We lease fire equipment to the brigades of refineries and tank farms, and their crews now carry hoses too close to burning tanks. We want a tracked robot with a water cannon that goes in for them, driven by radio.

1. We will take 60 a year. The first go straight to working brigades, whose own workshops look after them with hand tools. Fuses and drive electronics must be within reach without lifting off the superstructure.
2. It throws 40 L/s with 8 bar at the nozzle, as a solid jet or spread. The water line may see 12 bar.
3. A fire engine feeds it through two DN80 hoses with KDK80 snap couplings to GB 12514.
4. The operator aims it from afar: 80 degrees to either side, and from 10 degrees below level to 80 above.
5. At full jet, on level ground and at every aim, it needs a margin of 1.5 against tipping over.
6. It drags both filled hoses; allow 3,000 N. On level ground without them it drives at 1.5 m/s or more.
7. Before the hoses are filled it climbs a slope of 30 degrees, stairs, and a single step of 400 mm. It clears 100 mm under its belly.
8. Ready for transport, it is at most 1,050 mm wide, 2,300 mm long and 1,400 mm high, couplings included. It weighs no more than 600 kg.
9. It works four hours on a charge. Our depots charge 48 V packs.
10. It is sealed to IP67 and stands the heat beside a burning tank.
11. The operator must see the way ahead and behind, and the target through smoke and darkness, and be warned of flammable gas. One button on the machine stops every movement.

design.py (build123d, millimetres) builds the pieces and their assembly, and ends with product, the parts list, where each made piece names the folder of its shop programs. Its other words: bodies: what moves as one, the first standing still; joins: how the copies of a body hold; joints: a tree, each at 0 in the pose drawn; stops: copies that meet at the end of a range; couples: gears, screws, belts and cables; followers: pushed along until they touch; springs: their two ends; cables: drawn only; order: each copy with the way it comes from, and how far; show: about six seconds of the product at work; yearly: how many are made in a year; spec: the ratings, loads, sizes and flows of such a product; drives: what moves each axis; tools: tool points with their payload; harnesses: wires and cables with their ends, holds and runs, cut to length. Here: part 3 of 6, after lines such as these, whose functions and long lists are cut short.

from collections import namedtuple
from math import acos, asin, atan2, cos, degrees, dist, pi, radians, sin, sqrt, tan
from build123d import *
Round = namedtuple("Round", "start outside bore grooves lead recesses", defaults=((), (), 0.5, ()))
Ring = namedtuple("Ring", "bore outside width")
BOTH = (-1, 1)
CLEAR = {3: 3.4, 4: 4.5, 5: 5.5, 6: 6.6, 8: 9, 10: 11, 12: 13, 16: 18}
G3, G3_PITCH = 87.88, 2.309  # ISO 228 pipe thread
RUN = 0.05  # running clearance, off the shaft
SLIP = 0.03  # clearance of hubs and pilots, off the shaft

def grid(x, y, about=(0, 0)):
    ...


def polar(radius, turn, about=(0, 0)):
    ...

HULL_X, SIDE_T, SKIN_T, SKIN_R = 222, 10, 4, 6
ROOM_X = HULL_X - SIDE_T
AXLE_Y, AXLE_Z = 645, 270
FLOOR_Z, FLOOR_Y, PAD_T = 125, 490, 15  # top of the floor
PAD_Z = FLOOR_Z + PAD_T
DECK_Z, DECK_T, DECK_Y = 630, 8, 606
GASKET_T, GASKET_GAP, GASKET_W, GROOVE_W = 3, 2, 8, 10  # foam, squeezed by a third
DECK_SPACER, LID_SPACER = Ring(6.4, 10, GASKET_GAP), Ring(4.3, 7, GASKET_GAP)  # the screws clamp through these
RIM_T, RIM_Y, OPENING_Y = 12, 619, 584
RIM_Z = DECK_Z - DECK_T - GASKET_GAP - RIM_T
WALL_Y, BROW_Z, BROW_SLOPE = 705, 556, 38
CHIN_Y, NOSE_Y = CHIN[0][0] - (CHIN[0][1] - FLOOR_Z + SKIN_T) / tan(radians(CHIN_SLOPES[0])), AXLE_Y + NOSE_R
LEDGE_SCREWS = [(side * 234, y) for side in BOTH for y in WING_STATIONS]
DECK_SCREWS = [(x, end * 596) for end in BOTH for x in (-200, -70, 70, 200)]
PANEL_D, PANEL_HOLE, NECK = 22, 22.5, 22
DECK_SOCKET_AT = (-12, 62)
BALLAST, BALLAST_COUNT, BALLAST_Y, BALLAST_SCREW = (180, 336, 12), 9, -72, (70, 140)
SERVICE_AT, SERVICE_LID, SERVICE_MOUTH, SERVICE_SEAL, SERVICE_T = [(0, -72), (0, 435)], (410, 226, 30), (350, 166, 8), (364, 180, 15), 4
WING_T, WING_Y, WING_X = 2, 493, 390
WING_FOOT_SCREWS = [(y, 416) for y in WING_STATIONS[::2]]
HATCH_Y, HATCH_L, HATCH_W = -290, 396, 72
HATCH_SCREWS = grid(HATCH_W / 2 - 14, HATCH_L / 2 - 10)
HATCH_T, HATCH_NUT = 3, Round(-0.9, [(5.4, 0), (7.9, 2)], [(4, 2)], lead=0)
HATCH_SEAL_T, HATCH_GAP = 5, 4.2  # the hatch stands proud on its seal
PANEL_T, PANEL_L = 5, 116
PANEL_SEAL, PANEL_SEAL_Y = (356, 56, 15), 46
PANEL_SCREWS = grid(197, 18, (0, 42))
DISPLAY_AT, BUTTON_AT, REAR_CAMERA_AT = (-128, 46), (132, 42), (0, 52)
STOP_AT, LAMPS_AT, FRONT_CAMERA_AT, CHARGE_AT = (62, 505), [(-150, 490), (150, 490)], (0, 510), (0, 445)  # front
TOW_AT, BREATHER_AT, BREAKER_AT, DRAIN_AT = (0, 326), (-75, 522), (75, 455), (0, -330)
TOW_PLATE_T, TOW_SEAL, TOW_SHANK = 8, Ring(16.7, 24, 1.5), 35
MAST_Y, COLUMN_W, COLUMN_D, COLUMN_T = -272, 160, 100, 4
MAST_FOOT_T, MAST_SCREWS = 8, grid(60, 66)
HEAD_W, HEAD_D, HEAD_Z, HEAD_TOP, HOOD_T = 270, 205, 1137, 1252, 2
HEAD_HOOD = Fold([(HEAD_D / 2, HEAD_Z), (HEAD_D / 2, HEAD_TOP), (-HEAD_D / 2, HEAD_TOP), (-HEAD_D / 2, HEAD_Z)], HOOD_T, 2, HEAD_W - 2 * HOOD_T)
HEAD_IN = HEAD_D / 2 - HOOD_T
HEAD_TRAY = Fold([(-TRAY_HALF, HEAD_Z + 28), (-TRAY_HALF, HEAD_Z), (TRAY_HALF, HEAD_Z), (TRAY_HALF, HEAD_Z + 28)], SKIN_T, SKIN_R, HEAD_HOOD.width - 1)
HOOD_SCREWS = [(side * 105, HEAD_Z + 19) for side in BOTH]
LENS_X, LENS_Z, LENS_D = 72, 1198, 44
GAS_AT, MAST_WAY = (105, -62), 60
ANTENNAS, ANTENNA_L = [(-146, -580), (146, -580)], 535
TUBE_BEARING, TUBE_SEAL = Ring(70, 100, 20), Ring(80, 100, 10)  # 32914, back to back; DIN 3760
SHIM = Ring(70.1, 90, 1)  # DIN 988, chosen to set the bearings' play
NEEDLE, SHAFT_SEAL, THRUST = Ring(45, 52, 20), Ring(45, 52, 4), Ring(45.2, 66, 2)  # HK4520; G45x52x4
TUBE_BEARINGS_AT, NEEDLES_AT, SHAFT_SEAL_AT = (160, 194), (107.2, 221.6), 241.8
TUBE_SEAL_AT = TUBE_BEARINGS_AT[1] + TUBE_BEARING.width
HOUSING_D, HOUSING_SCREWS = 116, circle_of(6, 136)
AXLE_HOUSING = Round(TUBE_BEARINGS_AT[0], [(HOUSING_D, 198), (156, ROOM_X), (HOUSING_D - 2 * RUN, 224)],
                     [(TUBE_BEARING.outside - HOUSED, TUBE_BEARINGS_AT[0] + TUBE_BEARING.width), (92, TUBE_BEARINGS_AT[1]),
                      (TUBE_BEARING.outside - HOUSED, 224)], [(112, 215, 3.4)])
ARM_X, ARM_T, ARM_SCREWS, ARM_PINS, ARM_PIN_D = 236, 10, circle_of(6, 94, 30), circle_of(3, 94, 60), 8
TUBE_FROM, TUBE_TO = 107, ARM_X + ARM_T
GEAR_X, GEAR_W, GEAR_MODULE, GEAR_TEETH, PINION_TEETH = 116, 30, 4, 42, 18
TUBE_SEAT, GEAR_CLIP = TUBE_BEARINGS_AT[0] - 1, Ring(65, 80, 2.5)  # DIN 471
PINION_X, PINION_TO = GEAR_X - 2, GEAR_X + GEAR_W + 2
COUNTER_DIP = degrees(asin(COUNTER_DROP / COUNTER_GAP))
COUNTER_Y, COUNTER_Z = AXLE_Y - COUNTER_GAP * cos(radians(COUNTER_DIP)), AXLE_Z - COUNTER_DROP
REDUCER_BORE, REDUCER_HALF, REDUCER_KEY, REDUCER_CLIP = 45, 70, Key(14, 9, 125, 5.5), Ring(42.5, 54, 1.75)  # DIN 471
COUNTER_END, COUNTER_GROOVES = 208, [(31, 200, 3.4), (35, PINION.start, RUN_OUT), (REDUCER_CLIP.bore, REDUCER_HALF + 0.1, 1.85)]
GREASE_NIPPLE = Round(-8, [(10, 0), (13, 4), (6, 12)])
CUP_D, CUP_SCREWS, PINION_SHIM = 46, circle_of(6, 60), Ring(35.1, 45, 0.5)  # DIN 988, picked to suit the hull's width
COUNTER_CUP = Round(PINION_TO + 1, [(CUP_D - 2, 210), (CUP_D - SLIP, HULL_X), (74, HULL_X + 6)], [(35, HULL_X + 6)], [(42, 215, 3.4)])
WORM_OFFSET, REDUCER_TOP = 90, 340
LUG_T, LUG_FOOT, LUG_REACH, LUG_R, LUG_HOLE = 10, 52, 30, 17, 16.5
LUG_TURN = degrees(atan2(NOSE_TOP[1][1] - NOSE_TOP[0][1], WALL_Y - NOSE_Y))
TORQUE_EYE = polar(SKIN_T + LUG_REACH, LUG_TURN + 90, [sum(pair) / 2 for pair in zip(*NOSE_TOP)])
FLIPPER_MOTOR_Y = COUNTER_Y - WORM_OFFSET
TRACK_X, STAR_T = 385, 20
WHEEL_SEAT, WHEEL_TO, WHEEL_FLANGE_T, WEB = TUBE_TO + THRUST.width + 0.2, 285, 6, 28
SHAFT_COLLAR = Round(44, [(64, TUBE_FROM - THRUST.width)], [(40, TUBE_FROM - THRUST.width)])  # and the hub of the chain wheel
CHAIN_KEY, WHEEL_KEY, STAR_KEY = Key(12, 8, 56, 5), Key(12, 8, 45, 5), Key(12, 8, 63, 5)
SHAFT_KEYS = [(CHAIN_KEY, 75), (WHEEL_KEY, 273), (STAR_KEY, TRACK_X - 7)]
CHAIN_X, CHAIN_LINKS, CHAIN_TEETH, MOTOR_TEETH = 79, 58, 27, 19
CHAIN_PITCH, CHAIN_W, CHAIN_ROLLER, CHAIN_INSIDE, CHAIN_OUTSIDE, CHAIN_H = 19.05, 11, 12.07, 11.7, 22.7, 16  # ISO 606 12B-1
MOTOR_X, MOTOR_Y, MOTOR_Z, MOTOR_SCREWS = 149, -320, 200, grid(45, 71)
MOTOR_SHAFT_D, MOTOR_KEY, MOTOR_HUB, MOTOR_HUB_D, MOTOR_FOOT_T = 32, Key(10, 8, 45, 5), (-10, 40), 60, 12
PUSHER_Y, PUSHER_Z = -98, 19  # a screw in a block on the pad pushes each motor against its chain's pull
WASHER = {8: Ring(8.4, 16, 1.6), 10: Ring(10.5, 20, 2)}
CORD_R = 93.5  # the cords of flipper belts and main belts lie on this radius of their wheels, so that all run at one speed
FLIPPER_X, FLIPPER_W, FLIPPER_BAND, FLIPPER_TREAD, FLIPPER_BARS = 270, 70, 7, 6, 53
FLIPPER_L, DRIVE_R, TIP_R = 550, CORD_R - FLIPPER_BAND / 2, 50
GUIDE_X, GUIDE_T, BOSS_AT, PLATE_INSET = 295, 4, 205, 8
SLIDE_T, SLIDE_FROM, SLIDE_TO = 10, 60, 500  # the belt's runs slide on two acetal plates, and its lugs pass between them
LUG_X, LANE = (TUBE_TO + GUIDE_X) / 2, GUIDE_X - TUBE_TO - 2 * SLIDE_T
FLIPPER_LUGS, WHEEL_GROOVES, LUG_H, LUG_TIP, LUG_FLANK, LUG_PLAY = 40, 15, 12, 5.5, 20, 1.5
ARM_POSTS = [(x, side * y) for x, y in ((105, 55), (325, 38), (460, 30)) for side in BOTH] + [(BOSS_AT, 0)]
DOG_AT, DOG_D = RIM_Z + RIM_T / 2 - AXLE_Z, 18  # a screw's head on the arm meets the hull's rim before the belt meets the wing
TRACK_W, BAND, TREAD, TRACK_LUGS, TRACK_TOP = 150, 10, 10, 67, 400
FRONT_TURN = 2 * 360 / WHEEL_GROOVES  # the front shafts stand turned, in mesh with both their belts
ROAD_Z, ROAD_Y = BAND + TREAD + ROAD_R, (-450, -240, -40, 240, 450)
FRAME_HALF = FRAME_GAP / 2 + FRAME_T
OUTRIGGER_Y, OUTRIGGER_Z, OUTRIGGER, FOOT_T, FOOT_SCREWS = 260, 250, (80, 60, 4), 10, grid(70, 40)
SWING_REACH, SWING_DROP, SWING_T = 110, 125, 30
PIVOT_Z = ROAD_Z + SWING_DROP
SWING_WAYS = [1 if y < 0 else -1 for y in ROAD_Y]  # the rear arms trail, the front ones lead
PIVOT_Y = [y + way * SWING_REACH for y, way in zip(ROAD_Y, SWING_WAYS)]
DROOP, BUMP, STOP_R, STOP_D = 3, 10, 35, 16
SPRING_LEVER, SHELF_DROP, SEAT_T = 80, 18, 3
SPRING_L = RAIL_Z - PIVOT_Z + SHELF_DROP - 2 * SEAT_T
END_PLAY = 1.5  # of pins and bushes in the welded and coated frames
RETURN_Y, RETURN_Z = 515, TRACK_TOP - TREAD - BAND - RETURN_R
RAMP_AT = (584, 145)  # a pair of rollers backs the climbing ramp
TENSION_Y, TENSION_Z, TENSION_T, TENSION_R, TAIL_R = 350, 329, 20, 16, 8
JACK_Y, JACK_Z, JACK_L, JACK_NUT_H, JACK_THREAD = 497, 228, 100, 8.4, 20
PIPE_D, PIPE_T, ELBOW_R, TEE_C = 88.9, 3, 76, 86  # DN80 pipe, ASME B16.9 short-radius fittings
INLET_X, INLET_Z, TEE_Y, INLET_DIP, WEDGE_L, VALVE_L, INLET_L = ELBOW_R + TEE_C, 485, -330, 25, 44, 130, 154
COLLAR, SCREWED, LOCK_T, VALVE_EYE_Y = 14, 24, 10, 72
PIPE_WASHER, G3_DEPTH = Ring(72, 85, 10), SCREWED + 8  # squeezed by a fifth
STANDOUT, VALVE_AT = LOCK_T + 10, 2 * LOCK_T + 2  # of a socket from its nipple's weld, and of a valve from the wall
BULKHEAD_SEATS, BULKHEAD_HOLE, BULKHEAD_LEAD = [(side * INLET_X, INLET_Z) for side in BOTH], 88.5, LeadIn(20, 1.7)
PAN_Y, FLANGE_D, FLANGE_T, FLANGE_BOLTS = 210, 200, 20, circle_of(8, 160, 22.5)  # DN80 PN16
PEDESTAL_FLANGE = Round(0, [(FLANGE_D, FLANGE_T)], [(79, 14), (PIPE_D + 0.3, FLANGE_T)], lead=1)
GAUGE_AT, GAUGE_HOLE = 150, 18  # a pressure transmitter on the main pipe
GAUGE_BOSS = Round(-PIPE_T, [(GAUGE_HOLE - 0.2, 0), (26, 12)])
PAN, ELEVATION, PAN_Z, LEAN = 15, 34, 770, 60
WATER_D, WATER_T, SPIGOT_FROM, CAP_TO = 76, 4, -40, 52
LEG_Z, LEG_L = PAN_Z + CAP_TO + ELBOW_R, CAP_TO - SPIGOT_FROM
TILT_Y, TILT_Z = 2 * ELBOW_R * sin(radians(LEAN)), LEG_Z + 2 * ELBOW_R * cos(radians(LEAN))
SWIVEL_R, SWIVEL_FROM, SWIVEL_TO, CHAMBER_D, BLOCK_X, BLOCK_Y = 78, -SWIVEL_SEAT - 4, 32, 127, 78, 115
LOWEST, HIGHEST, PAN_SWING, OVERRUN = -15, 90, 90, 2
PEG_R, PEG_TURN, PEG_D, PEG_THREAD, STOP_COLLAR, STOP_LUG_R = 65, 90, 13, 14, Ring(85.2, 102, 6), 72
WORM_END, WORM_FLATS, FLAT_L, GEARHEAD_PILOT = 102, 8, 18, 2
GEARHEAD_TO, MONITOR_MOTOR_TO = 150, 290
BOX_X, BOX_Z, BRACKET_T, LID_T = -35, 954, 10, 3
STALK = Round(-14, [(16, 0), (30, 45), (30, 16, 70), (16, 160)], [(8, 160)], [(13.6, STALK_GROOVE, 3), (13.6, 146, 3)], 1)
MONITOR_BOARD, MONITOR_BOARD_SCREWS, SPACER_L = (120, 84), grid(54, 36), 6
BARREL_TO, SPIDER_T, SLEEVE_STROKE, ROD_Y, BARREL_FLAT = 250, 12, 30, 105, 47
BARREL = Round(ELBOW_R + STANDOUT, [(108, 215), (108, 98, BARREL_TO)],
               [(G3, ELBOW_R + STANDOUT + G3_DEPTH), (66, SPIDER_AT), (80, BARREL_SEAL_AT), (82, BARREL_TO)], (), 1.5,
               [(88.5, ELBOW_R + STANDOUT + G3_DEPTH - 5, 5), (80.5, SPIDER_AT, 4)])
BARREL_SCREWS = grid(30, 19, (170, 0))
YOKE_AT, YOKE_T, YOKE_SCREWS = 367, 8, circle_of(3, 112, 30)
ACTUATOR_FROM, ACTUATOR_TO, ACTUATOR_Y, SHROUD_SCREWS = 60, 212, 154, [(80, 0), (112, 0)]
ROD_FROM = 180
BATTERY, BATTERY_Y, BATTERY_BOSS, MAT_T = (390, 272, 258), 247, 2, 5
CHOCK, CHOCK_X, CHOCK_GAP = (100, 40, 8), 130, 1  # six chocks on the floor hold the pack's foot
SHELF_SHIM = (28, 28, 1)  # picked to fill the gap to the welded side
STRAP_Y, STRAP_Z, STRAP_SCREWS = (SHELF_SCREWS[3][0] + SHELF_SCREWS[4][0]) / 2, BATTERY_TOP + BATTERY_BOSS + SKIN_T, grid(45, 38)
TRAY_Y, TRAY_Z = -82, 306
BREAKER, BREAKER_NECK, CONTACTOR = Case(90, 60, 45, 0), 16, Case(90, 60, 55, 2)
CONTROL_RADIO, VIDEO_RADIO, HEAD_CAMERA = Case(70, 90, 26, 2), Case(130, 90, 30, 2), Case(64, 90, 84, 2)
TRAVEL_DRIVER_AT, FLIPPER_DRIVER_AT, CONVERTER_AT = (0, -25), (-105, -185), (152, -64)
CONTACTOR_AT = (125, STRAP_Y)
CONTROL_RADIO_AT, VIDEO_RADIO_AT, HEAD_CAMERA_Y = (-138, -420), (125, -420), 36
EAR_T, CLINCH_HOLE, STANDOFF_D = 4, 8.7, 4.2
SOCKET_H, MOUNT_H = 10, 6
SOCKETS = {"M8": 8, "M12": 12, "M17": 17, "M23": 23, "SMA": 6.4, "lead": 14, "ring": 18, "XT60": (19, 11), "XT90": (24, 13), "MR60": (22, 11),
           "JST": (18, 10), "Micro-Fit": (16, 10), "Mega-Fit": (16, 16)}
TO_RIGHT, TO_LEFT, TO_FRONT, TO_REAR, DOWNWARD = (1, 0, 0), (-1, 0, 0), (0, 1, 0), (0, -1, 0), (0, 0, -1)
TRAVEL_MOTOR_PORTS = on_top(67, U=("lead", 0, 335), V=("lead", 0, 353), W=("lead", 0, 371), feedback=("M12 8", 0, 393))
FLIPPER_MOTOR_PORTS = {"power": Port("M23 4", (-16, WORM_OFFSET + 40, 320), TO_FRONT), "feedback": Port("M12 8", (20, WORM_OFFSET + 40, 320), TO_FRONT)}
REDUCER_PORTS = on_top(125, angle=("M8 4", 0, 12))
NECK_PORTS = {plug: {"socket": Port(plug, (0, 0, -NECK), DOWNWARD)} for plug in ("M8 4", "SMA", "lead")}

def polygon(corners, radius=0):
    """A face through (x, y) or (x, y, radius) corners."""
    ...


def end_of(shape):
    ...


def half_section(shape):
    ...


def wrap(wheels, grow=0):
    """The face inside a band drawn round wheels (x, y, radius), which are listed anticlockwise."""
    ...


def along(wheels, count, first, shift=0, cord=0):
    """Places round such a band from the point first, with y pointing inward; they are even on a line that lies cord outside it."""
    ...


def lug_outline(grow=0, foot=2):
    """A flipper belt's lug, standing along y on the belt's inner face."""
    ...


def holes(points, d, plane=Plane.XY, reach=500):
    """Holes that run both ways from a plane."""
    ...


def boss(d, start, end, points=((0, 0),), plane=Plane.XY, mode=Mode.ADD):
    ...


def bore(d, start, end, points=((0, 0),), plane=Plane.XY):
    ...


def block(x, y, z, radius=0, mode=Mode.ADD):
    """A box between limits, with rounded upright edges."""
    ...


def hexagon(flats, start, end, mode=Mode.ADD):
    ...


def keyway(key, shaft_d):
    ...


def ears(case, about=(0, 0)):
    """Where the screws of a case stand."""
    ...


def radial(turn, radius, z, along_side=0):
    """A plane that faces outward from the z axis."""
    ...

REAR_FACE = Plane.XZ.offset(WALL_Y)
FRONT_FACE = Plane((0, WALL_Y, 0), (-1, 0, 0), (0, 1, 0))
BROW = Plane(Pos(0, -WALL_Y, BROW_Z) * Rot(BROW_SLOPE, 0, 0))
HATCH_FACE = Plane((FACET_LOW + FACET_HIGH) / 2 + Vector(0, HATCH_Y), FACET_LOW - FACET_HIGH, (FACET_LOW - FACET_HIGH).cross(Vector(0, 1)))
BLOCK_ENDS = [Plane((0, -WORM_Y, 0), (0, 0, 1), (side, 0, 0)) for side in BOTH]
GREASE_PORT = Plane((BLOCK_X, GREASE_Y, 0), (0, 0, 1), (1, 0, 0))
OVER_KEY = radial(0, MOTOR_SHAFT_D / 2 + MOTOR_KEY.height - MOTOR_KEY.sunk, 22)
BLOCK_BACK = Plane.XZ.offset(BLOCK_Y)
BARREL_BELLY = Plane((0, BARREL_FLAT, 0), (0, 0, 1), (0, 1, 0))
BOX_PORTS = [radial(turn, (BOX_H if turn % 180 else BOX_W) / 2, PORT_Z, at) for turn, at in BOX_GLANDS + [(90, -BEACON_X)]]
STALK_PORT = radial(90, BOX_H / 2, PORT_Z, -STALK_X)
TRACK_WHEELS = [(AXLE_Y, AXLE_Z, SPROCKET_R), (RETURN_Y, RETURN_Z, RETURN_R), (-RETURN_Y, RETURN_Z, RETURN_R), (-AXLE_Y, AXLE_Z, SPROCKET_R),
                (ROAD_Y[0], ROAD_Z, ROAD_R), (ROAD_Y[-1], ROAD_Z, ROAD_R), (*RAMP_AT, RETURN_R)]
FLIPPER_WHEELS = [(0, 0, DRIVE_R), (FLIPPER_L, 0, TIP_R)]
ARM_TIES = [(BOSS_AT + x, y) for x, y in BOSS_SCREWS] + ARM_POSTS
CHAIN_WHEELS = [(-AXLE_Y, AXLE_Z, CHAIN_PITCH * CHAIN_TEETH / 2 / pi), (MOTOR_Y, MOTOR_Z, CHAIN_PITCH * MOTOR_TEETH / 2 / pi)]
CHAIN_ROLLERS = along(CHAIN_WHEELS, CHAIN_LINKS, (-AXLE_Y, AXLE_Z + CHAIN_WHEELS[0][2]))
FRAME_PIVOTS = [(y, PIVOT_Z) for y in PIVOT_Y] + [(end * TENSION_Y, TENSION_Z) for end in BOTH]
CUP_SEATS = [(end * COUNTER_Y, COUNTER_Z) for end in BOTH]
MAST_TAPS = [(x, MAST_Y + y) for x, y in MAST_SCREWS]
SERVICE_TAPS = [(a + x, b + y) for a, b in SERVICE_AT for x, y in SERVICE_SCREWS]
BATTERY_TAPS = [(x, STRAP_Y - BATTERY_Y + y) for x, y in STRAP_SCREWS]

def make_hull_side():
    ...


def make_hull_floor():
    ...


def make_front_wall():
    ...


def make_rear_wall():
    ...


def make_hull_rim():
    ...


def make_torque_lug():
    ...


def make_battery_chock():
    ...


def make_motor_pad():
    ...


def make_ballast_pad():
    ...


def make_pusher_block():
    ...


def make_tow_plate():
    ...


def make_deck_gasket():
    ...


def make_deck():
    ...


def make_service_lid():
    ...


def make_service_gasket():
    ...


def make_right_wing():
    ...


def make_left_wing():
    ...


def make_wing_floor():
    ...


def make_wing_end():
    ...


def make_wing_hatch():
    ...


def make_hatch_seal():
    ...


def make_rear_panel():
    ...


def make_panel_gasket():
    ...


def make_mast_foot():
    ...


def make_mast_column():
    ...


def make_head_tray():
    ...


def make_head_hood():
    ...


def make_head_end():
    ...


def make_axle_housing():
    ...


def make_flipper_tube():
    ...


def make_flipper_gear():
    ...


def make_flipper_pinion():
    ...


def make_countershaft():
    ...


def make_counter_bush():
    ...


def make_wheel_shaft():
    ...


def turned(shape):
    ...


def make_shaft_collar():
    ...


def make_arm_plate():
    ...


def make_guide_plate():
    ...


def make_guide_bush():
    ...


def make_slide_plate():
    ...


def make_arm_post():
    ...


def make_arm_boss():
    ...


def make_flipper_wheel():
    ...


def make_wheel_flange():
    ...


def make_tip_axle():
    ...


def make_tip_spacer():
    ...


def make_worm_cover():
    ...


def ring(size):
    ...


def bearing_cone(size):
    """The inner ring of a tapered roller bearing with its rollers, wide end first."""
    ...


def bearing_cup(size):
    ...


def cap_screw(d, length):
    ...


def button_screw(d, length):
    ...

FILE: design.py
def sunk_screw(d, length):
    with BuildPart() as screw:
        revolve(half_section(Round(-length, [(d, -0.62 * d), (d, 2.24 * d, 0)], lead=0)))
        hexagon(2.5, -2, 0, Mode.SUBTRACT)
    return screw.part


def set_screw(d, length):
    with BuildPart() as screw:
        boss(d, -length, 0)
        hexagon(d / 2, -3, 0, Mode.SUBTRACT)
    return screw.part


def nut(d, flats, height, insert=0):
    with BuildPart() as hexagon_nut:
        hexagon(flats, 0, height)
        if insert:
            boss(0.8 * flats, height, height + insert)
        holes([(0, 0)], d)
    return hexagon_nut.part


def hexagon_bolt(d, length, flats, head):
    with BuildPart() as bolt:
        boss(d, -length, 0)
        hexagon(flats, 0, head)
    return bolt.part


def parallel_key(key, shaft_d):
    with BuildPart() as bar:
        with BuildSketch(Plane((shaft_d / 2 - key.sunk, 0, 0), (0, 0, 1), (1, 0, 0))):
            SlotOverall(key.length, key.width)
        extrude(amount=key.height)
    return bar.part


def circlip(size, gap):
    with BuildPart() as clip:
        add(ring(size))
        block((-size.outside, 0), (-gap / 2, gap / 2), (0, size.width), mode=Mode.SUBTRACT)
    return clip.part


def o_ring(inside, cord):
    with BuildPart() as seal:
        Torus((inside + cord) / 2, cord / 2)
    return seal.part


def gland(grip):
    with BuildPart() as body:
        revolve(half_section(Round(-8, [(16, 0), (15.2, 5.5), (21.2, 19), (21.2, 15.2, 25)], lead=0)))
        hexagon(19, 0, 3.5)
        holes([(0, 0)], grip)
    return body.part


def board_spacer():
    with BuildPart() as spacer:
        hexagon(5.5, 0, SPACER_L)
        boss(3, -5, 0)
        bore(3, 0.8, SPACER_L)
    return spacer.part


def tie_mount():
    """The tie passes under the bridge along y."""
    with BuildPart() as mount:
        block((-14, 14), (-14, 14), (0, 2), 2)
        block((-6, 6), (-5, 5), (2, MOUNT_H))
        block((-3, 3), (-5, 5), (2, MOUNT_H - 2), mode=Mode.SUBTRACT)
    return mount.part


def slotted_shim():
    """Its slot opens toward -x."""
    length, width, t = SHELF_SHIM
    with BuildPart() as shim:
        block((-length / 2, length / 2), (-width / 2, width / 2), (0, t), 3)
        extrude(wrap([(0, 0, 4.5), (-length, 0, 4.5)]), t, both=True, mode=Mode.SUBTRACT)
    return shim.part


def eye_bolt(d, length, inside, outside):
    """DIN 580."""
    with BuildPart() as eye:
        boss(d, -length, 0)
        boss(inside, 0, 0.75 * d)
        with Locations(Pos(0, 0, outside / 2 + 1) * Rot(90, 0, 0)):
            Torus((outside + inside) / 4, (outside - inside) / 4)
    return eye.part


def elbow(d, wall, angle):
    """Starts at the origin along z, and bends toward x."""
    with BuildPart() as bend:
        with BuildSketch():
            Circle(d / 2)
            Circle(d / 2 - wall, mode=Mode.SUBTRACT)
        revolve(axis=Axis((ELBOW_R, 0, 0), (0, 1, 0)), revolution_arc=angle)
    return bend.part


def tee():
    with BuildPart() as fitting:
        boss(PIPE_D + 0.2, -TEE_C, TEE_C, plane=Plane.YZ)
        boss(PIPE_D, -TEE_C, 0, plane=Plane.XZ)
        bore(PIPE_D - 2 * PIPE_T + 0.2, -TEE_C, TEE_C, plane=Plane.YZ)
        bore(PIPE_D - 2 * PIPE_T, -TEE_C, 0, plane=Plane.XZ)
    return fitting.part


def chain_sprocket(teeth, shaft_d, key, hub_d, hub):
    radius = CHAIN_PITCH * teeth / 2 / pi
    gap = wrap([(radius, 0, CHAIN_ROLLER / 2 + 0.35), (radius + 11, 0, 9)])
    with BuildPart() as sprocket:
        with BuildSketch():
            Circle(radius + 5)
            with PolarLocations(0, teeth):
                add(gap, mode=Mode.SUBTRACT)
        extrude(amount=CHAIN_W / 2, both=True)
        boss(hub_d, *hub)
        holes([(0, 0)], shaft_d)
        keyway(key, shaft_d)
    return sprocket.part


def chain_wheel():
    return chain_sprocket(CHAIN_TEETH, 40, CHAIN_KEY, SHAFT_COLLAR.outside[0][0], (SHAFT_COLLAR.start - CHAIN_X, end_of(SHAFT_COLLAR) - CHAIN_X))


def motor_sprocket():
    with BuildPart() as sprocket:
        add(chain_sprocket(MOTOR_TEETH, MOTOR_SHAFT_D, MOTOR_KEY, MOTOR_HUB_D, MOTOR_HUB))
        bore(8, 0, MOTOR_HUB_D, plane=OVER_KEY)
    return sprocket.part


def chain():
    plates = wrap(CHAIN_WHEELS, CHAIN_H / 2) - wrap(CHAIN_WHEELS, -CHAIN_H / 2)
    with BuildPart() as loop:
        for side in BOTH:
            extrude(Pos(0, 0, side * CHAIN_INSIDE / 2) * plates, (CHAIN_OUTSIDE - CHAIN_INSIDE) / 2, dir=(0, 0, side))
        with Locations(*CHAIN_ROLLERS):
            Cylinder(CHAIN_ROLLER / 2, CHAIN_INSIDE + 2)
    return loop.part


# ======== Bought units

def with_ports(body, ports):
    with BuildPart() as unit:
        add(body)
        for port in ports.values():
            family, *size = port.plug.split()
            way = (0, 0, 1) if family == "ring" else port.out
            foot = Plane(port.at, TO_FRONT if way == TO_RIGHT else TO_RIGHT, way)
            with BuildSketch(foot.offset(-2)):
                if isinstance(SOCKETS[family], tuple):
                    Rectangle(*SOCKETS[family])
                else:
                    Circle(SOCKETS[family] / 2)
            extrude(amount=SOCKET_H + 2)
            if family == "ring":
                stud = int(size[0][1:])
                boss(stud, SOCKET_H, SOCKET_H + 12, plane=foot)
                add(foot.offset(SOCKET_H + 2) * nut(stud - 1, stud + 4.5, 5))
    return unit.part


def main_belt():
    first = (-AXLE_Y - CORD_R, AXLE_Z)
    lug = extrude(polygon([(-12, -2), (12, -2), (6, 20), (-6, 20)]), 12, both=True)
    bar = extrude(polygon([(-14, 2 - BAND), (-9, -BAND - TREAD), (9, -BAND - TREAD), (14, 2 - BAND)]), TRACK_W / 4 - 1, both=True)
    with BuildPart() as belt:
        extrude(wrap(TRACK_WHEELS, BAND) - wrap(TRACK_WHEELS), TRACK_W / 2, both=True)
        add([place * lug for place in along(TRACK_WHEELS, TRACK_LUGS, first, 0, BAND / 2)])
        for side in BOTH:
            add([place * Pos(0, 0, side * (TRACK_W / 4 + 1)) * bar for place in along(TRACK_WHEELS, TRACK_LUGS, first, side / 4, BAND / 2)])
    return belt.part


def flipper_belt():
    bars, lugs = (along(FLIPPER_WHEELS, count, (-CORD_R, 0), 0, FLIPPER_BAND / 2) for count in (FLIPPER_BARS, FLIPPER_LUGS))
    crest = -FLIPPER_BAND - FLIPPER_TREAD
    bar = extrude(polygon([(-9, 2 - FLIPPER_BAND), (-6, crest), (6, crest), (9, 2 - FLIPPER_BAND)]), FLIPPER_W / 2, both=True)
    lug = Pos(0, 0, LUG_X - FLIPPER_X) * extrude(lug_outline(), LANE / 2 - LUG_PLAY, both=True)
    with BuildPart() as belt:
        extrude(wrap(FLIPPER_WHEELS, FLIPPER_BAND) - wrap(FLIPPER_WHEELS), FLIPPER_W / 2, both=True)
        add([place * bar for place in bars])
        add([place * lug for place in lugs])
    return belt.part


def travel_reducer():
    foot = PAD_Z - MOTOR_Z
    with BuildPart() as case:
        block((-55, 55), (-55, 55), (-55, 55), 8)
        block((-55, 55), (-86, 86), (foot, foot + MOTOR_FOOT_T), 6)
        boss(70, -90, -55, plane=Plane.XZ)
        boss(104, -160, -90, plane=Plane.XZ)
        holes([(0, 0)], 45, Plane.YZ)
        with BuildSketch(Plane.XY.offset(foot)):
            with Locations(*MOTOR_SCREWS):
                SlotOverall(19, CLEAR[8], rotation=90)  # tension the chain
        extrude(amount=MOTOR_FOOT_T, mode=Mode.SUBTRACT)
    return case.part


def travel_motor():
    with BuildPart() as motor:
        for start, end, corner in ((160, 175, 8), (175, 335, 24), (335, 410, 14)):  # flange, stator, brake and encoder
            with BuildSketch(Plane.XZ.offset(-start)):
                RectangleRounded(110, 110, corner)
            extrude(amount=start - end)
        block((-26, 26), (325, 405), (55, 67), 5)
    return motor.part


def travel_output():
    """The reducer's shaft, with its key; z points to the middle of the hull."""
    reach = MOTOR_X - CHAIN_X
    with BuildPart() as shaft:
        boss(45 - RUN, -55, reach - 10)
        boss(MOTOR_SHAFT_D - SLIP, 0, reach + MOTOR_HUB[1])
        add(Pos(0, 0, reach + sum(MOTOR_HUB) / 2) * parallel_key(MOTOR_KEY, MOTOR_SHAFT_D))
    return shaft.part


def flipper_reducer():
    eye = (COUNTER_Y - TORQUE_EYE[0], TORQUE_EYE[1] - COUNTER_Z)
    half = FRAME_HALF - LUG_T - END_PLAY / 2
    with BuildPart() as case:
        extrude(Plane.YZ * polygon([(-80, -82, 60), (130, -82, 10), (130, 103, 6), (-30, 103, 40), (-80, 45, 40)]), 62, both=True)
        extrude(Plane.YZ * wrap([(0, 0, 55), (*eye, 22)]), 12, both=True)  # torque arm
        boss(48, -half, half, [eye], Plane.YZ)
        boss(80, -66, 66, plane=Plane.YZ)
        boss(80, 103, 180, [(0, WORM_OFFSET)])  # planetary stage
        block((-22, 22), (-10, 34), (103, 125), 4)  # output encoder
        holes([eye], 16, Plane.YZ)
        holes([(0, 0)], 65, Plane.YZ)
        bore(80, -20, 20, plane=Plane.YZ)
    return case.part


def flipper_motor():
    with BuildPart() as motor:
        for start, end, corner in ((180, 190, 5), (190, 285, 18), (285, REDUCER_TOP, 10)):  # flange, stator, brake and encoder
            block((-40, 40), (WORM_OFFSET - 40, WORM_OFFSET + 40), (start, end), corner)
    return motor.part


def flipper_output():
    with BuildPart() as sleeve:
        revolve(half_section(Round(-REDUCER_HALF, [(65 - RUN, -19.9), (79.8, 19.9), (65 - RUN, REDUCER_HALF)], [(REDUCER_BORE, REDUCER_HALF)])))
        keyway(REDUCER_KEY, REDUCER_BORE)
    return sleeve.part


def gearhead():
    with BuildPart() as case:
        add(Pos(0, 0, BLOCK_X) * make_worm_cover())
        revolve(half_section(Round(BLOCK_X - GEARHEAD_PILOT, [(32 - SLIP, BLOCK_X), (46, BLOCK_X + 9), (68, GEARHEAD_TO)])))
        bore(22, 0, WORM_END)
        bore(30, WORM_END, WORM_END + 5)
    return case.part


def gearhead_output():
    with BuildPart() as sleeve:
        revolve(half_section(Round(WORM_END - FLAT_L + 1, [(22 - RUN, WORM_END + 0.1), (29.8, WORM_END + 4.9)])))
        with BuildSketch():
            Circle(5)
            Rectangle(WORM_FLATS + RUN, 12, mode=Mode.INTERSECT)
        extrude(amount=WORM_END + 1, mode=Mode.SUBTRACT)
    return sleeve.part


def monitor_motor():
    return turned(Round(GEARHEAD_TO, [(75, GEARHEAD_TO + 30), (72, MONITOR_MOTOR_TO)], lead=3))


def actuator():
    with BuildPart() as case:
        block((-26, 26), (BARREL_FLAT, BARREL_FLAT + 8), (BARREL.start + 5, ACTUATOR_TO))
        block((-28, 28), (BARREL_FLAT + 4, ACTUATOR_Y), (ACTUATOR_FROM, 125), 12)  # motor and gear
        boss(30, 125, ACTUATOR_TO + 40, [(0, ROD_Y)])
        bore(20, ROD_FROM, 300, [(0, ROD_Y)])
        bore(24, ROD_FROM - SLEEVE_STROKE, ROD_FROM + 10, [(0, ROD_Y)])
        holes(BARREL_SCREWS, CLEAR[6], BARREL_BELLY, 9)
        bore(5, ACTUATOR_Y - BARREL_FLAT - 12, ACTUATOR_Y, SHROUD_SCREWS, BARREL_BELLY)
    return case.part


def actuator_rod():
    with BuildPart() as rod:
        boss(20 - RUN, ROD_FROM, YOKE_AT)
        boss(23.8, ROD_FROM, ROD_FROM + 10)
        bore(8, YOKE_AT - 16, YOKE_AT)
    return rod.part


def check_valve():
    with BuildPart() as valve:
        revolve(half_section(Round(0, [(104, 30), (116, 42), (108, 88), (116, 100), (104, VALVE_L)],
                                   [(G3, G3_DEPTH), (72, VALVE_L - G3_DEPTH), (G3, VALVE_L)], lead=1.5)))
        boss(40, -64, -45, [(0, VALVE_L / 2)], Plane.XZ)  # cap over the flap's hinge
        with Locations((0, VALVE_EYE_Y, VALVE_L / 2)):
            Torus(9, 3)
        boss(26, 45, 66, [(0, VALVE_L / 2)], Plane.XZ)
        bore(16, 54, 66, [(0, VALVE_L / 2)], Plane.XZ)
    return valve.part


def grease_cup():
    return turned(Round(-8, [(10, 0), (20, 12), (14, 30, 26), (56, 36)], lead=1))


def drain_cock():
    with BuildPart() as valve:
        revolve(half_section(Round(-10, [(16, 0), (30, 40), (24, 95)], lead=1)))
        block((-22, -14), (-8, 50), (14, 26), 2)
    return valve.part


def battery():
    with BuildPart() as pack:
        with BuildSketch():
            RectangleRounded(*BATTERY[:2], 10)
        extrude(amount=BATTERY[2])
        boss(30, BATTERY[2], BATTERY[2] + BATTERY_BOSS, BATTERY_TAPS)
        bore(8, BATTERY[2] - 14, BATTERY[2] + BATTERY_BOSS, BATTERY_TAPS)
    return pack.part


def cased(case, fins=0):
    with BuildPart() as unit:
        block((-case.length / 2, case.length / 2), (-case.width / 2, case.width / 2), (0, case.height), 4)
        block((-case.length / 2 - 13, case.length / 2 + 13), (-case.width / 2, case.width / 2), (0, EAR_T), 4)
        holes(ears(case), CLEAR[4])
        if fins:
            with Locations((0, 0, case.height)), GridLocations(8, case.width, fins, 2):
                Box(4, 10, 2 * (case.height - EAR_T), mode=Mode.SUBTRACT)
    return unit.part


def breaker():
    """Its neck points along y through the wall, and its handle screws on from outside."""
    with BuildPart() as unit:
        block((-BREAKER.length / 2, BREAKER.length / 2), (-BREAKER.width, 0), (-BREAKER.height / 2, BREAKER.height / 2), 4)
        boss(PANEL_D, -BREAKER_NECK, 0, plane=Plane.XZ)
    return unit.part


def breaker_handle():
    with BuildPart() as handle:
        revolve(half_section(Round(0, [(52, 14), (40, 20)], lead=1)))
        block((-6, 6), (-25, 25), (20, 36), 4)
        bore(PANEL_D, 0, BREAKER_NECK - 2)
    return handle.part


def pressure_transmitter():
    with BuildPart() as unit:
        revolve(half_section(Round(-9, [(10, 0), (22, 46)], lead=1)))
        hexagon(24, 0, 9)
    return unit.part


def head_camera():
    with BuildPart() as camera:
        add(cased(HEAD_CAMERA))
        boss(LENS_D - 4, -HEAD_CAMERA.width / 2 - 13, 0, [(0, LENS_Z - HEAD_Z - HEAD_TRAY.t)], Plane.XZ)
    return camera.part


def panel_part(*head, ports=NECK_PORTS["M8 4"]):
    """A round unit on a threaded neck; head: its steps above the panel."""
    return with_ports(turned(Round(-NECK, [(PANEL_D, 0), *head], lead=1)), ports)


def mast_gland():
    with BuildPart() as unit:
        add(panel_part((30, 22), ports={}))
        holes([(0, 0)], 9.5)  # a seal with a hole for each of three cables
    return unit.part


def display():
    with BuildPart() as unit:
        add(panel_part((30, 4)))
        block((-58, 58), (-34, 34), (0, 8), 4)
        block((-52, 52), (-28, 28), (7, 8), 1, Mode.SUBTRACT)
    return unit.part


def rear_camera():
    """A wedge with a level roof; the lens in its upright face looks aft."""
    foot, ridge = -16, 60
    eaves = polar((ridge - foot) * sin(radians(BROW_SLOPE)), 90 - BROW_SLOPE, (foot, 0))
    face = Plane(Pos(0, (foot + eaves[0]) / 2, eaves[1] / 2) * Rot(90 - BROW_SLOPE, 0, 0))
    with BuildPart() as unit:
        add(panel_part((26, 2)))
        extrude(Plane.YZ * polygon([(foot, 0), (ridge, 0), (*eaves, 3)]), 22, both=True)
        bore(20, -2, 1, plane=face)
    return unit.part


def stalk_camera():
    with BuildPart() as unit:
        revolve(half_section(Round(0, [(28, 44, 12), (44, 40), (38, 76), (58, 97)], lead=2)))
        boss(20, 0, 32, plane=Plane(Pos(0, 0, 76) * Rot(90 - (LOWEST + HIGHEST) / 2, 0, 0)))  # the lens looks ahead, along the middle of the tilt
        bore(16, 0, 14)
    return unit.part


# ======== Where things stand

def at(points, plane=Plane.XY):
    return [Location(plane) * Pos(*p) for p in points]


def up(*heights):
    return [Pos(0, 0, z) for z in heights]


def flanks(x, thickness=0):
    """Left and right places for a flat piece whose inner face lies x from the middle."""
    return [Location(Plane.YZ.offset(offset)) for offset in (-x - thickness, x)]


def on_sides(x, points, way=1):
    """Places at (y, z) on both sides, x from the middle, that face outward (way 1) or inward."""
    return [Location(Plane((side * x, y, z), (0, 0, 1), (side * way, 0, 0))) for side in BOTH for y, z in points]


def put(piece, *levels):
    """Copies of a piece: each level is a place, or a list of places within each of the level before."""
    places = [Location()]
    for level in levels:
        places = [a * b for a in places for b in (level if isinstance(level, list) else [level])]
    return [place * piece for place in places]


FLIP = Rot(180, 0, 0)
PAIR = [Location(), FLIP]
HALF_TURN = [Location(), Rot(0, 0, 180)]
ON_DECK, UNDER_DECK, ON_TRAY, ON_STRAP = (Plane.XY.offset(z) for z in (DECK_Z, DECK_Z - DECK_T, TRAY_Z, STRAP_Z))
MAST = Pos(0, MAST_Y, 0)
CORNERS = [place for end in BOTH for place in on_sides(0, [(end * AXLE_Y, AXLE_Z)])]  # rear left, rear right, front left, front right
SHAFTS = CORNERS[:2] + [place * Rot(0, 0, -side * FRONT_TURN) for side, place in zip(BOTH, CORNERS[2:])]
BACK_TO_BACK = [Pos(0, 0, TUBE_BEARINGS_AT[0]), Pos(0, 0, TUBE_SEAL_AT) * FLIP]
COUNTERS = [turn * Pos(0, -COUNTER_Y, COUNTER_Z) for turn in HALF_TURN]
PINION_TURN = 180 - COUNTER_DIP + (180 - (90 + COUNTER_DIP) * GEAR_TEETH) / PINION_TEETH
COUNTERSHAFTS = [place * Location(Plane.YZ) * Rot(0, 0, PINION_TURN) for place in COUNTERS]
TORQUE_PINS = [turn * Location(Plane((0, -TORQUE_EYE[0], TORQUE_EYE[1]), TO_FRONT, TO_RIGHT)) for turn in HALF_TURN]
TORQUE_LUGS = [turn * Location(Plane.YZ) * Location(TORQUE_EYE, LUG_TURN) for turn in HALF_TURN[::-1]]
CUPS = [place for seat in CUP_SEATS for place in on_sides(0, [seat])]
MOTORS = [Pos(side * MOTOR_X, MOTOR_Y, MOTOR_Z) for side in BOTH]
LEADING_ROLLER = max((place.position for place in CHAIN_ROLLERS), key=lambda p: p.X)
MOTOR_SHAFTS = [place * Location(Plane((0, 0, 0), (0, LEADING_ROLLER.X - MOTOR_Y, LEADING_ROLLER.Y - MOTOR_Z), (-side, 0, 0)))
                for side, place in zip(BOTH, MOTORS)]
PUSHERS = [place * Pos(0, PUSHER_Y, PAD_Z - MOTOR_Z) * Location(Plane.XZ) for place in MOTORS]
TIP, BOSS = Pos(FLIPPER_L, 0, 0), Pos(BOSS_AT, 0, 0)
TRACKS = flanks(TRACK_X)
PIVOTS = [Location(Plane((side * TRACK_X, y, PIVOT_Z), (0, way, 0), (way, 0, 0))) for side in BOTH for y, way in zip(PIVOT_Y, SWING_WAYS)]
HUB, SHELF = Pos(-SWING_REACH, -SWING_DROP, 0), Pos(-SPRING_LEVER, -SHELF_DROP, 0) * Rot(-90, 0, 0)
PINS = on_sides(TRACK_X, [(y, PIVOT_Z + lift) for y in PIVOT_Y for lift in (0, STOP_R)]) + on_sides(TRACK_X, FRAME_PIVOTS[-2:]) + TORQUE_PINS
ROAD_AXLES = on_sides(TRACK_X, [(y, ROAD_Z) for y in ROAD_Y])
ROLLERS_AT = [(-RETURN_Y, RETURN_Z), (RETURN_Y, RETURN_Z), RAMP_AT]
RETURNS = on_sides(TRACK_X, ROLLERS_AT)
TENSIONERS = [Location(Plane((side * TRACK_X, end * TENSION_Y, TENSION_Z), (0, end, 0), (end, 0, 0))) for side in BOTH for end in BOTH]
JACKS = at(grid(TRACK_X, JACK_Y))
UPPER_SEAT = Pos(0, 0, SPRING_L + 2 * SEAT_T) * FLIP
SPRING_SEATS = ([pivot * SHELF * end for pivot in PIVOTS for end in (Location(), UPPER_SEAT)]
                + [jack * Pos(0, 0, TENSION_Z - TENSION_R) * FLIP for jack in JACKS])
OUTRIGGERS = at([(end * OUTRIGGER_Y, OUTRIGGER_Z) for end in BOTH])
HATCHES = [Pos(0, 2 * HATCH_Y, 0) * Rot(0, 0, 180) * Location(HATCH_FACE), Location(HATCH_FACE)]
INLETS = at(BULKHEAD_SEATS, REAR_FACE)
VALVES = [place * Pos(0, 0, VALVE_AT) for place in INLETS]
WEDGE = Pos(0, 0, VALVE_AT + VALVE_L + STANDOUT) * Rot(INLET_DIP / 2, 0, 0) * Pos(0, 0, WEDGE_L / 2)
SPOUT = WEDGE * Pos(0, 0, WEDGE_L / 2) * Rot(INLET_DIP / 2, 0, 0)
COUPLING = SPOUT * Pos(0, 0, STANDOUT + INLET_L)
GAUGE = Pos(0, TEE_Y + TEE_C + GAUGE_AT, INLET_Z + PIPE_D / 2)
TRANSMITTER = GAUGE * Pos(0, 0, end_of(GAUGE_BOSS))
PEDESTAL = Pos(0, PAN_Y, DECK_Z)
NECK_TUBE = PEDESTAL * Pos(0, 0, PEDESTAL_FLANGE.bore[0][1])
TURRET = Pos(0, PAN_Y, 0) * Rot(0, 0, PAN)
SWIVELS = [TURRET * Pos(0, 0, PAN_Z), TURRET * Location(Plane((ELBOW_R - SPIGOT_FROM, TILT_Y, TILT_Z), (0, 0, 1), (1, 0, 0)))]
GEARHEADS = [swivel * Location(end) for swivel, end in zip(SWIVELS, BLOCK_ENDS[::-1])]
WORMS = [place * Rot(0, 0, -side * 90) for side, place in zip((1, -1), GEARHEADS)]
RETURN_BEND = TURRET * Location(Plane((ELBOW_R + LEG_L, 0, LEG_Z), (0, TILT_Y, TILT_Z - LEG_Z), (1, 0, 0)))
NOZZLE = TURRET * Pos(0, TILT_Y, TILT_Z) * Rot(ELEVATION - 90, 0, 0)
BULKHEADS = [place * Pos(0, 0, -SKIN_T - COLLAR) for place in INLETS]
NIPPLES = [place * end for place in INLETS for end in (Pos(0, 0, VALVE_AT + VALVE_L + STANDOUT) * FLIP, SPOUT)] + [NOZZLE * Pos(0, 0, ELBOW_R)]

LOCKED_MOUTHS = VALVES + [place * Pos(0, 0, STANDOUT) for place in NIPPLES]
G3_MOUTHS = LOCKED_MOUTHS + [place * COUPLING * FLIP for place in INLETS]
STOP_COLLARS = [swivel * Rot(0, 0, PEG_TURN + turn) for swivel, turn in zip(SWIVELS, (-PAN, ELEVATION - (LOWEST + HIGHEST) / 2 - 180))]
SERVICE_LIDS = at(SERVICE_AT, ON_DECK.offset(-SERVICE_T))
SQUEEZED = Pos(0, 0, (GASKET_GAP - GASKET_T) / 2)
BOX = TURRET * Location(BLOCK_BACK) * Pos(BOX_X, BOX_Z, BRACKET_T)
PORTS = [BOX * Location(port) for port in BOX_PORTS + [STALK_PORT]]
STALK_TOP = PORTS[5] * Pos(0, 0, end_of(STALK) - 11)
GREASERS = [swivel * Location(GREASE_PORT) for swivel in SWIVELS]
ON_PANEL = BROW.offset(PANEL_T)
GAS_SENSOR = MAST * Pos(*GAS_AT, HEAD_Z) * FLIP
DISPLAY, BUTTON, REAR_CAMERA = at([DISPLAY_AT, BUTTON_AT, REAR_CAMERA_AT], ON_PANEL)
*LAMPS, FRONT_CAMERA, CHARGE_SOCKET = at(LAMPS_AT + [FRONT_CAMERA_AT, CHARGE_AT], FRONT_FACE)
*WHIPS, DECK_SOCKET = at(ANTENNAS + [DECK_SOCKET_AT], ON_DECK)
STOP_BUTTON, PACK = Location(REAR_FACE) * Pos(STOP_AT), Pos(0, BATTERY_Y, FLOOR_Z + MAT_T)
TRAY_UNITS, ON_STRAP_UNIT = at([TRAVEL_DRIVER_AT, FLIPPER_DRIVER_AT, CONVERTER_AT], ON_TRAY), Location(ON_STRAP) * Pos(CONTACTOR_AT)
ISOLATOR = Pos(FRONT_FACE.offset(-SKIN_T).from_local_coords(BREAKER_AT))
CHOCKS = [Pos(0, BATTERY_Y, 0) * Location(radial(turn, BATTERY[k] / 2 + CHOCK_GAP, FLOOR_Z, shift))
          for k, turns, shifts in ((0, (0, 180), (0,)), (1, (90, 270), (-CHOCK_X, CHOCK_X))) for turn in turns for shift in shifts]
RADIOS = [place * FLIP for place in at([CONTROL_RADIO_AT, VIDEO_RADIO_AT], UNDER_DECK)]
HEAD_CAMERAS = [MAST * Pos(side * LENS_X, HEAD_CAMERA_Y, HEAD_Z + HEAD_TRAY.t) for side in BOTH]
BREATHER, DRAIN_PLUG = Location(FRONT_FACE) * Pos(BREATHER_AT), Pos(*DRAIN_AT, FLOOR_Z - SKIN_T) * FLIP
# Tie mounts: the piece that each sticks to, and its place, with x along the cable.
TIES = ([("Hull side-1", Plane((-ROOM_X, y, z), TO_FRONT, TO_RIGHT)) for y, z in ((-360, 410), (-20, 490), (180, 490))]
        + [("Hull side-2", Plane((ROOM_X, y, z), TO_FRONT, TO_LEFT))
           for y, z in ((-470, 556), (-340, 556), (-60, 500), (160, 500), (360, 500), (520, 500), (60, 440))]
        + [("Hull side-1", Plane((-ROOM_X, 360, 490), TO_FRONT, TO_RIGHT)), ("Flipper motor-2", Plane((40, FLIPPER_MOTOR_Y, 455), TO_FRONT, TO_RIGHT)),
           ("Flipper motor-2", Plane((0, FLIPPER_MOTOR_Y + 40, 505), TO_RIGHT, TO_FRONT)),
           ("Flipper motor-1", Plane((0, -FLIPPER_MOTOR_Y - 40, 548), TO_RIGHT, TO_REAR)),
           ("Head tray-1", Plane((0, MAST_Y - 48, HEAD_Z + HEAD_TRAY.t), TO_FRONT))])
PANEL_NUTS = (at([DISPLAY_AT, BUTTON_AT, REAR_CAMERA_AT], BROW.offset(-SKIN_T)) + at([STOP_AT], REAR_FACE.offset(-SKIN_T))
              + at(LAMPS_AT + [FRONT_CAMERA_AT, CHARGE_AT], FRONT_FACE.offset(-SKIN_T)) + at(ANTENNAS + [DECK_SOCKET_AT], UNDER_DECK)
              + [GAS_SENSOR * Pos(0, 0, -HEAD_TRAY.t)] + [place * Pos(0, 0, -SKIN_T) for place in (BREATHER, DRAIN_PLUG)]
              + [MAST * Location(UNDER_DECK)])
TOW_EYES = [place for face in (REAR_FACE, FRONT_FACE) for place in at([TOW_AT], face.offset(NOSE_Y - WALL_Y))]

if __name__ == "__main__":
    assembly = Compound(children=[
        *put(make_hull_side(), flanks(ROOM_X, SIDE_T)),  # Hull side
        *put(make_hull_floor(), up(FLOOR_Z - SKIN_T)),  # Hull floor
        *put(make_front_wall()),  # Front wall
        *put(make_rear_wall()),  # Rear wall
        *put(make_hull_rim(), up(RIM_Z)),  # Hull rim
        *put(make_torque_lug(), TORQUE_LUGS, up(-FRAME_HALF, FRAME_HALF - LUG_T)),  # Torque lug
        *put(make_battery_chock(), CHOCKS),  # Battery chock
        *put(make_motor_pad(), MOTORS, up(FLOOR_Z - MOTOR_Z)),  # Motor pad
        *put(make_ballast_pad(), at([(0, BALLAST_Y + end * BALLAST_SCREW[1], FLOOR_Z) for end in BOTH])),  # Ballast pad
        *put(make_pusher_block(), PUSHERS),  # Pusher block
        *put(make_deck_gasket(), up(RIM_Z + RIM_T), SQUEEZED),  # Deck gasket
        *put(ring(DECK_SPACER), at(LEDGE_SCREWS + DECK_SCREWS), up(RIM_Z + RIM_T)),  # Deck spacer
        *put(make_deck(), Location(UNDER_DECK)),  # Deck
        *put(button_screw(6, 20), at(DECK_SCREWS, ON_DECK)),  # Deck screw
        *put(make_service_gasket(), SERVICE_LIDS, up(GASKET_GAP - GASKET_T)),  # Service gasket
        *put(make_service_lid(), SERVICE_LIDS),  # Service lid
        *put(sunk_screw(4, 8), at(SERVICE_TAPS, ON_DECK)),  # Service screw
        *put(make_left_wing()),  # Left wing
        *put(make_right_wing()),  # Right wing
        *put(make_wing_floor(), HALF_TURN[::-1]),  # Wing floor
        *put(make_wing_end(), HALF_TURN[::-1], Location(Plane.XZ), up(WING_Y, -WING_Y - WING_T)),  # Wing end
        *put(button_screw(6, 25), at(LEDGE_SCREWS, ON_DECK.offset(WING_T))),  # Ledge screw
        *put(button_screw(6, 12), on_sides(HULL_X + WING_T, WING_FOOT_SCREWS)),  # Wing screw
        *put(make_hatch_seal(), HATCHES, up((HATCH_GAP - HATCH_SEAL_T) / 2)),  # Hatch seal
        *put(make_wing_hatch(), HATCHES, up(HATCH_GAP)),  # Wing hatch
        *put(button_screw(4, 12), HATCHES, at(HATCH_SCREWS), up(HATCH_GAP + HATCH_T)),  # Hatch screw
        *put(turned(HATCH_NUT), HATCHES, at(HATCH_SCREWS), up(-WING_T), FLIP),  # Hatch nut
        *put(make_panel_gasket(), at([(0, PANEL_SEAL_Y)], BROW), SQUEEZED),  # Panel gasket
        *put(make_rear_panel(), Location(BROW)),  # Rear panel
        *put(button_screw(4, 10), at(PANEL_SCREWS, ON_PANEL)),  # Panel screw
        *put(eye_bolt(16, TOW_SHANK, 35, 63), TOW_EYES, up(TOW_SEAL.width)),  # Tow eye
        *put(ring(TOW_SEAL), TOW_EYES),  # Tow washer
        *put(make_tow_plate(), TOW_EYES, up(-SKIN_T), FLIP),  # Tow plate
        *put(nut(16, 24, 14.8, 4.8), TOW_EYES, up(-SKIN_T - TOW_PLATE_T), FLIP),  # Tow nut

        *put(make_mast_foot(), MAST, up(DECK_Z)),  # Mast foot
        *put(button_screw(8, 16), at(MAST_TAPS, ON_DECK.offset(MAST_FOOT_T))),  # Mast screw
        *put(mast_gland(), MAST, up(DECK_Z)),  # Mast gland
        *put(make_mast_column(), MAST, up(DECK_Z + MAST_FOOT_T)),  # Mast column
        *put(make_head_tray(), MAST),  # Head tray
        *put(make_head_hood(), MAST),  # Head hood
        *put(make_head_end(), MAST, flanks(HEAD_HOOD.width / 2, HOOD_T)),  # Head end
        *put(button_screw(4, 6), MAST, HALF_TURN, at(HOOD_SCREWS, Plane.XZ.offset(HEAD_D / 2))),  # Hood screw
        *put(turned(Round(0, [(LENS_D + 12, 3)])), MAST, at([(side * LENS_X, LENS_Z) for side in BOTH], Plane.XZ.offset(-HEAD_IN))),  # Head window

        *put(make_axle_housing(), CORNERS),  # Axle housing
        *put(o_ring(112, 2.5), CORNERS, up(AXLE_HOUSING.grooves[0][1] + 1.7)),  # Housing O-ring
        *put(button_screw(8, 20), CORNERS, at(HOUSING_SCREWS), up(HULL_X)),  # Housing screw
        *put(bearing_cup(TUBE_BEARING), CORNERS, BACK_TO_BACK),  # Tube bearing outer
        *put(bearing_cone(TUBE_BEARING), CORNERS, BACK_TO_BACK),  # Tube bearing inner
        *put(ring(TUBE_SEAL), CORNERS, up(TUBE_SEAL_AT)),  # Tube seal
        *put(make_flipper_tube(), CORNERS),  # Flipper tube
        *put(make_flipper_gear(), CORNERS),  # Flipper gear
        *put(ring(SHIM), CORNERS, up(GEAR_X - SHIM.width)),  # Gear shim
        *put(circlip(GEAR_CLIP, 6), CORNERS, up(GEAR_X - SHIM.width - 2.55)),  # Gear circlip
        *put(ring(NEEDLE._replace(bore=NEEDLE.bore + SLIP)), CORNERS, up(*NEEDLES_AT)),  # Needle bearing
        *put(ring(SHAFT_SEAL), CORNERS, up(SHAFT_SEAL_AT)),  # Shaft seal
        *put(ring(THRUST), CORNERS, up(TUBE_FROM - THRUST.width, WHEEL_SEAT - THRUST.width)),  # Thrust washer
        *put(make_wheel_shaft(), SHAFTS),  # Wheel shaft
        *put(circlip(Ring(37.5, 46, 1.75), 4), CORNERS, up(SHAFT_COLLAR.start - 1.8)),  # Shaft circlip
        *put(make_shaft_collar(), CORNERS[2:]),  # Shaft collar
        *put(with_ports(flipper_reducer(), REDUCER_PORTS), COUNTERS),  # Flipper reducer
        *put(with_ports(flipper_motor(), FLIPPER_MOTOR_PORTS), COUNTERS),  # Flipper motor
        *put(flipper_output(), COUNTERSHAFTS),  # Flipper output
        *put(make_countershaft(), COUNTERSHAFTS),  # Countershaft
        *put(parallel_key(REDUCER_KEY, REDUCER_BORE), COUNTERSHAFTS),  # Reducer key
        *put(circlip(REDUCER_CLIP, 4), COUNTERSHAFTS, PAIR, up(COUNTER_GROOVES[2][1] + 0.05)),  # Reducer circlip
        *put(turned(GREASE_NIPPLE), CUPS, up(COUNTER_END)),  # Counter nipple
        *put(make_flipper_pinion(), COUNTERSHAFTS, PAIR),  # Flipper pinion
        *put(ring(PINION_SHIM), CUPS, up(PINION_TO)),  # Pinion shim
        *put(o_ring(31, 2.5), CUPS, up(COUNTER_GROOVES[0][1] + 1.7)),  # Counter O-ring
        *put(make_counter_bush(), CUPS),  # Counter bush
        *put(o_ring(42, 2.5), CUPS, up(COUNTER_CUP.grooves[0][1] + 1.7)),  # Bush O-ring
        *put(button_screw(6, 16), CUPS, at(CUP_SCREWS), up(end_of(COUNTER_CUP))),  # Bush screw
        *put(travel_reducer(), MOTORS),  # Travel reducer
        *put(with_ports(travel_motor(), TRAVEL_MOTOR_PORTS), MOTORS),  # Travel motor
        *put(travel_output(), MOTOR_SHAFTS),  # Travel output
        *put(ring(WASHER[8]), MOTORS, at(MOTOR_SCREWS), up(PAD_Z + MOTOR_FOOT_T - MOTOR_Z)),  # Motor washer
        *put(cap_screw(8, 25), MOTORS, at(MOTOR_SCREWS), up(PAD_Z + MOTOR_FOOT_T + WASHER[8].width - MOTOR_Z)),  # Motor screw
        *put(hexagon_bolt(10, 70, 16, 6.4), PUSHERS, Pos(0, PUSHER_Z, 70 + 55 + PUSHER_Y)),  # Pusher screw
        *put(nut(10, 16, 5), PUSHERS, Pos(0, PUSHER_Z, PAD_T)),  # Pusher nut
        *put(motor_sprocket(), MOTOR_SHAFTS, up(MOTOR_X - CHAIN_X)),  # Motor sprocket
        *put(set_screw(8, 10), MOTOR_SHAFTS, up(MOTOR_X - CHAIN_X), Location(OVER_KEY), up(10)),  # Sprocket screw
        *put(chain_wheel(), CORNERS[:2], up(CHAIN_X)),  # Chain wheel
        *put(parallel_key(CHAIN_KEY, 40), CORNERS[:2], up(SHAFT_KEYS[0][1])),  # Chain key
        *put(chain(), flanks(CHAIN_X)),  # Chain

        *put(make_arm_plate(), CORNERS, up(ARM_X)),  # Arm plate
        *put(cap_screw(8, 20), CORNERS, at(ARM_SCREWS), up(TUBE_TO)),  # Arm screw
        *put(turned(Round(-ARM_T, [(ARM_PIN_D + 0.04, ARM_T)], [(4, ARM_T)])), CORNERS, at(ARM_PINS), up(ARM_X)),  # Arm pin
        *put(cap_screw(12, 20), CORNERS, Pos(DOG_AT, 0, ARM_X), FLIP),  # Dog screw
        *put(parallel_key(WHEEL_KEY, 40), SHAFTS, up(SHAFT_KEYS[1][1])),  # Wheel key
        *put(make_flipper_wheel(), SHAFTS),  # Flipper wheel
        *put(make_wheel_flange(), SHAFTS, up(WHEEL_TO)),  # Wheel flange
        *put(make_arm_boss(), CORNERS, BOSS),  # Arm boss
        *put(make_arm_post(), CORNERS, at(ARM_POSTS)),  # Arm post
        *put(make_slide_plate(), CORNERS, up(TUBE_TO, GUIDE_X - SLIDE_T)),  # Slide plate
        *put(make_guide_bush(), CORNERS),  # Guide bush
        *put(make_guide_plate(), CORNERS, up(GUIDE_X)),  # Guide plate
        *put(cap_screw(6, 60), CORNERS, at(ARM_TIES), up(GUIDE_X + GUIDE_T)),  # Boss screw
        *put(make_tip_axle(), CORNERS, TIP),  # Tip axle
        *put(make_tip_spacer(), CORNERS, TIP),  # Tip spacer
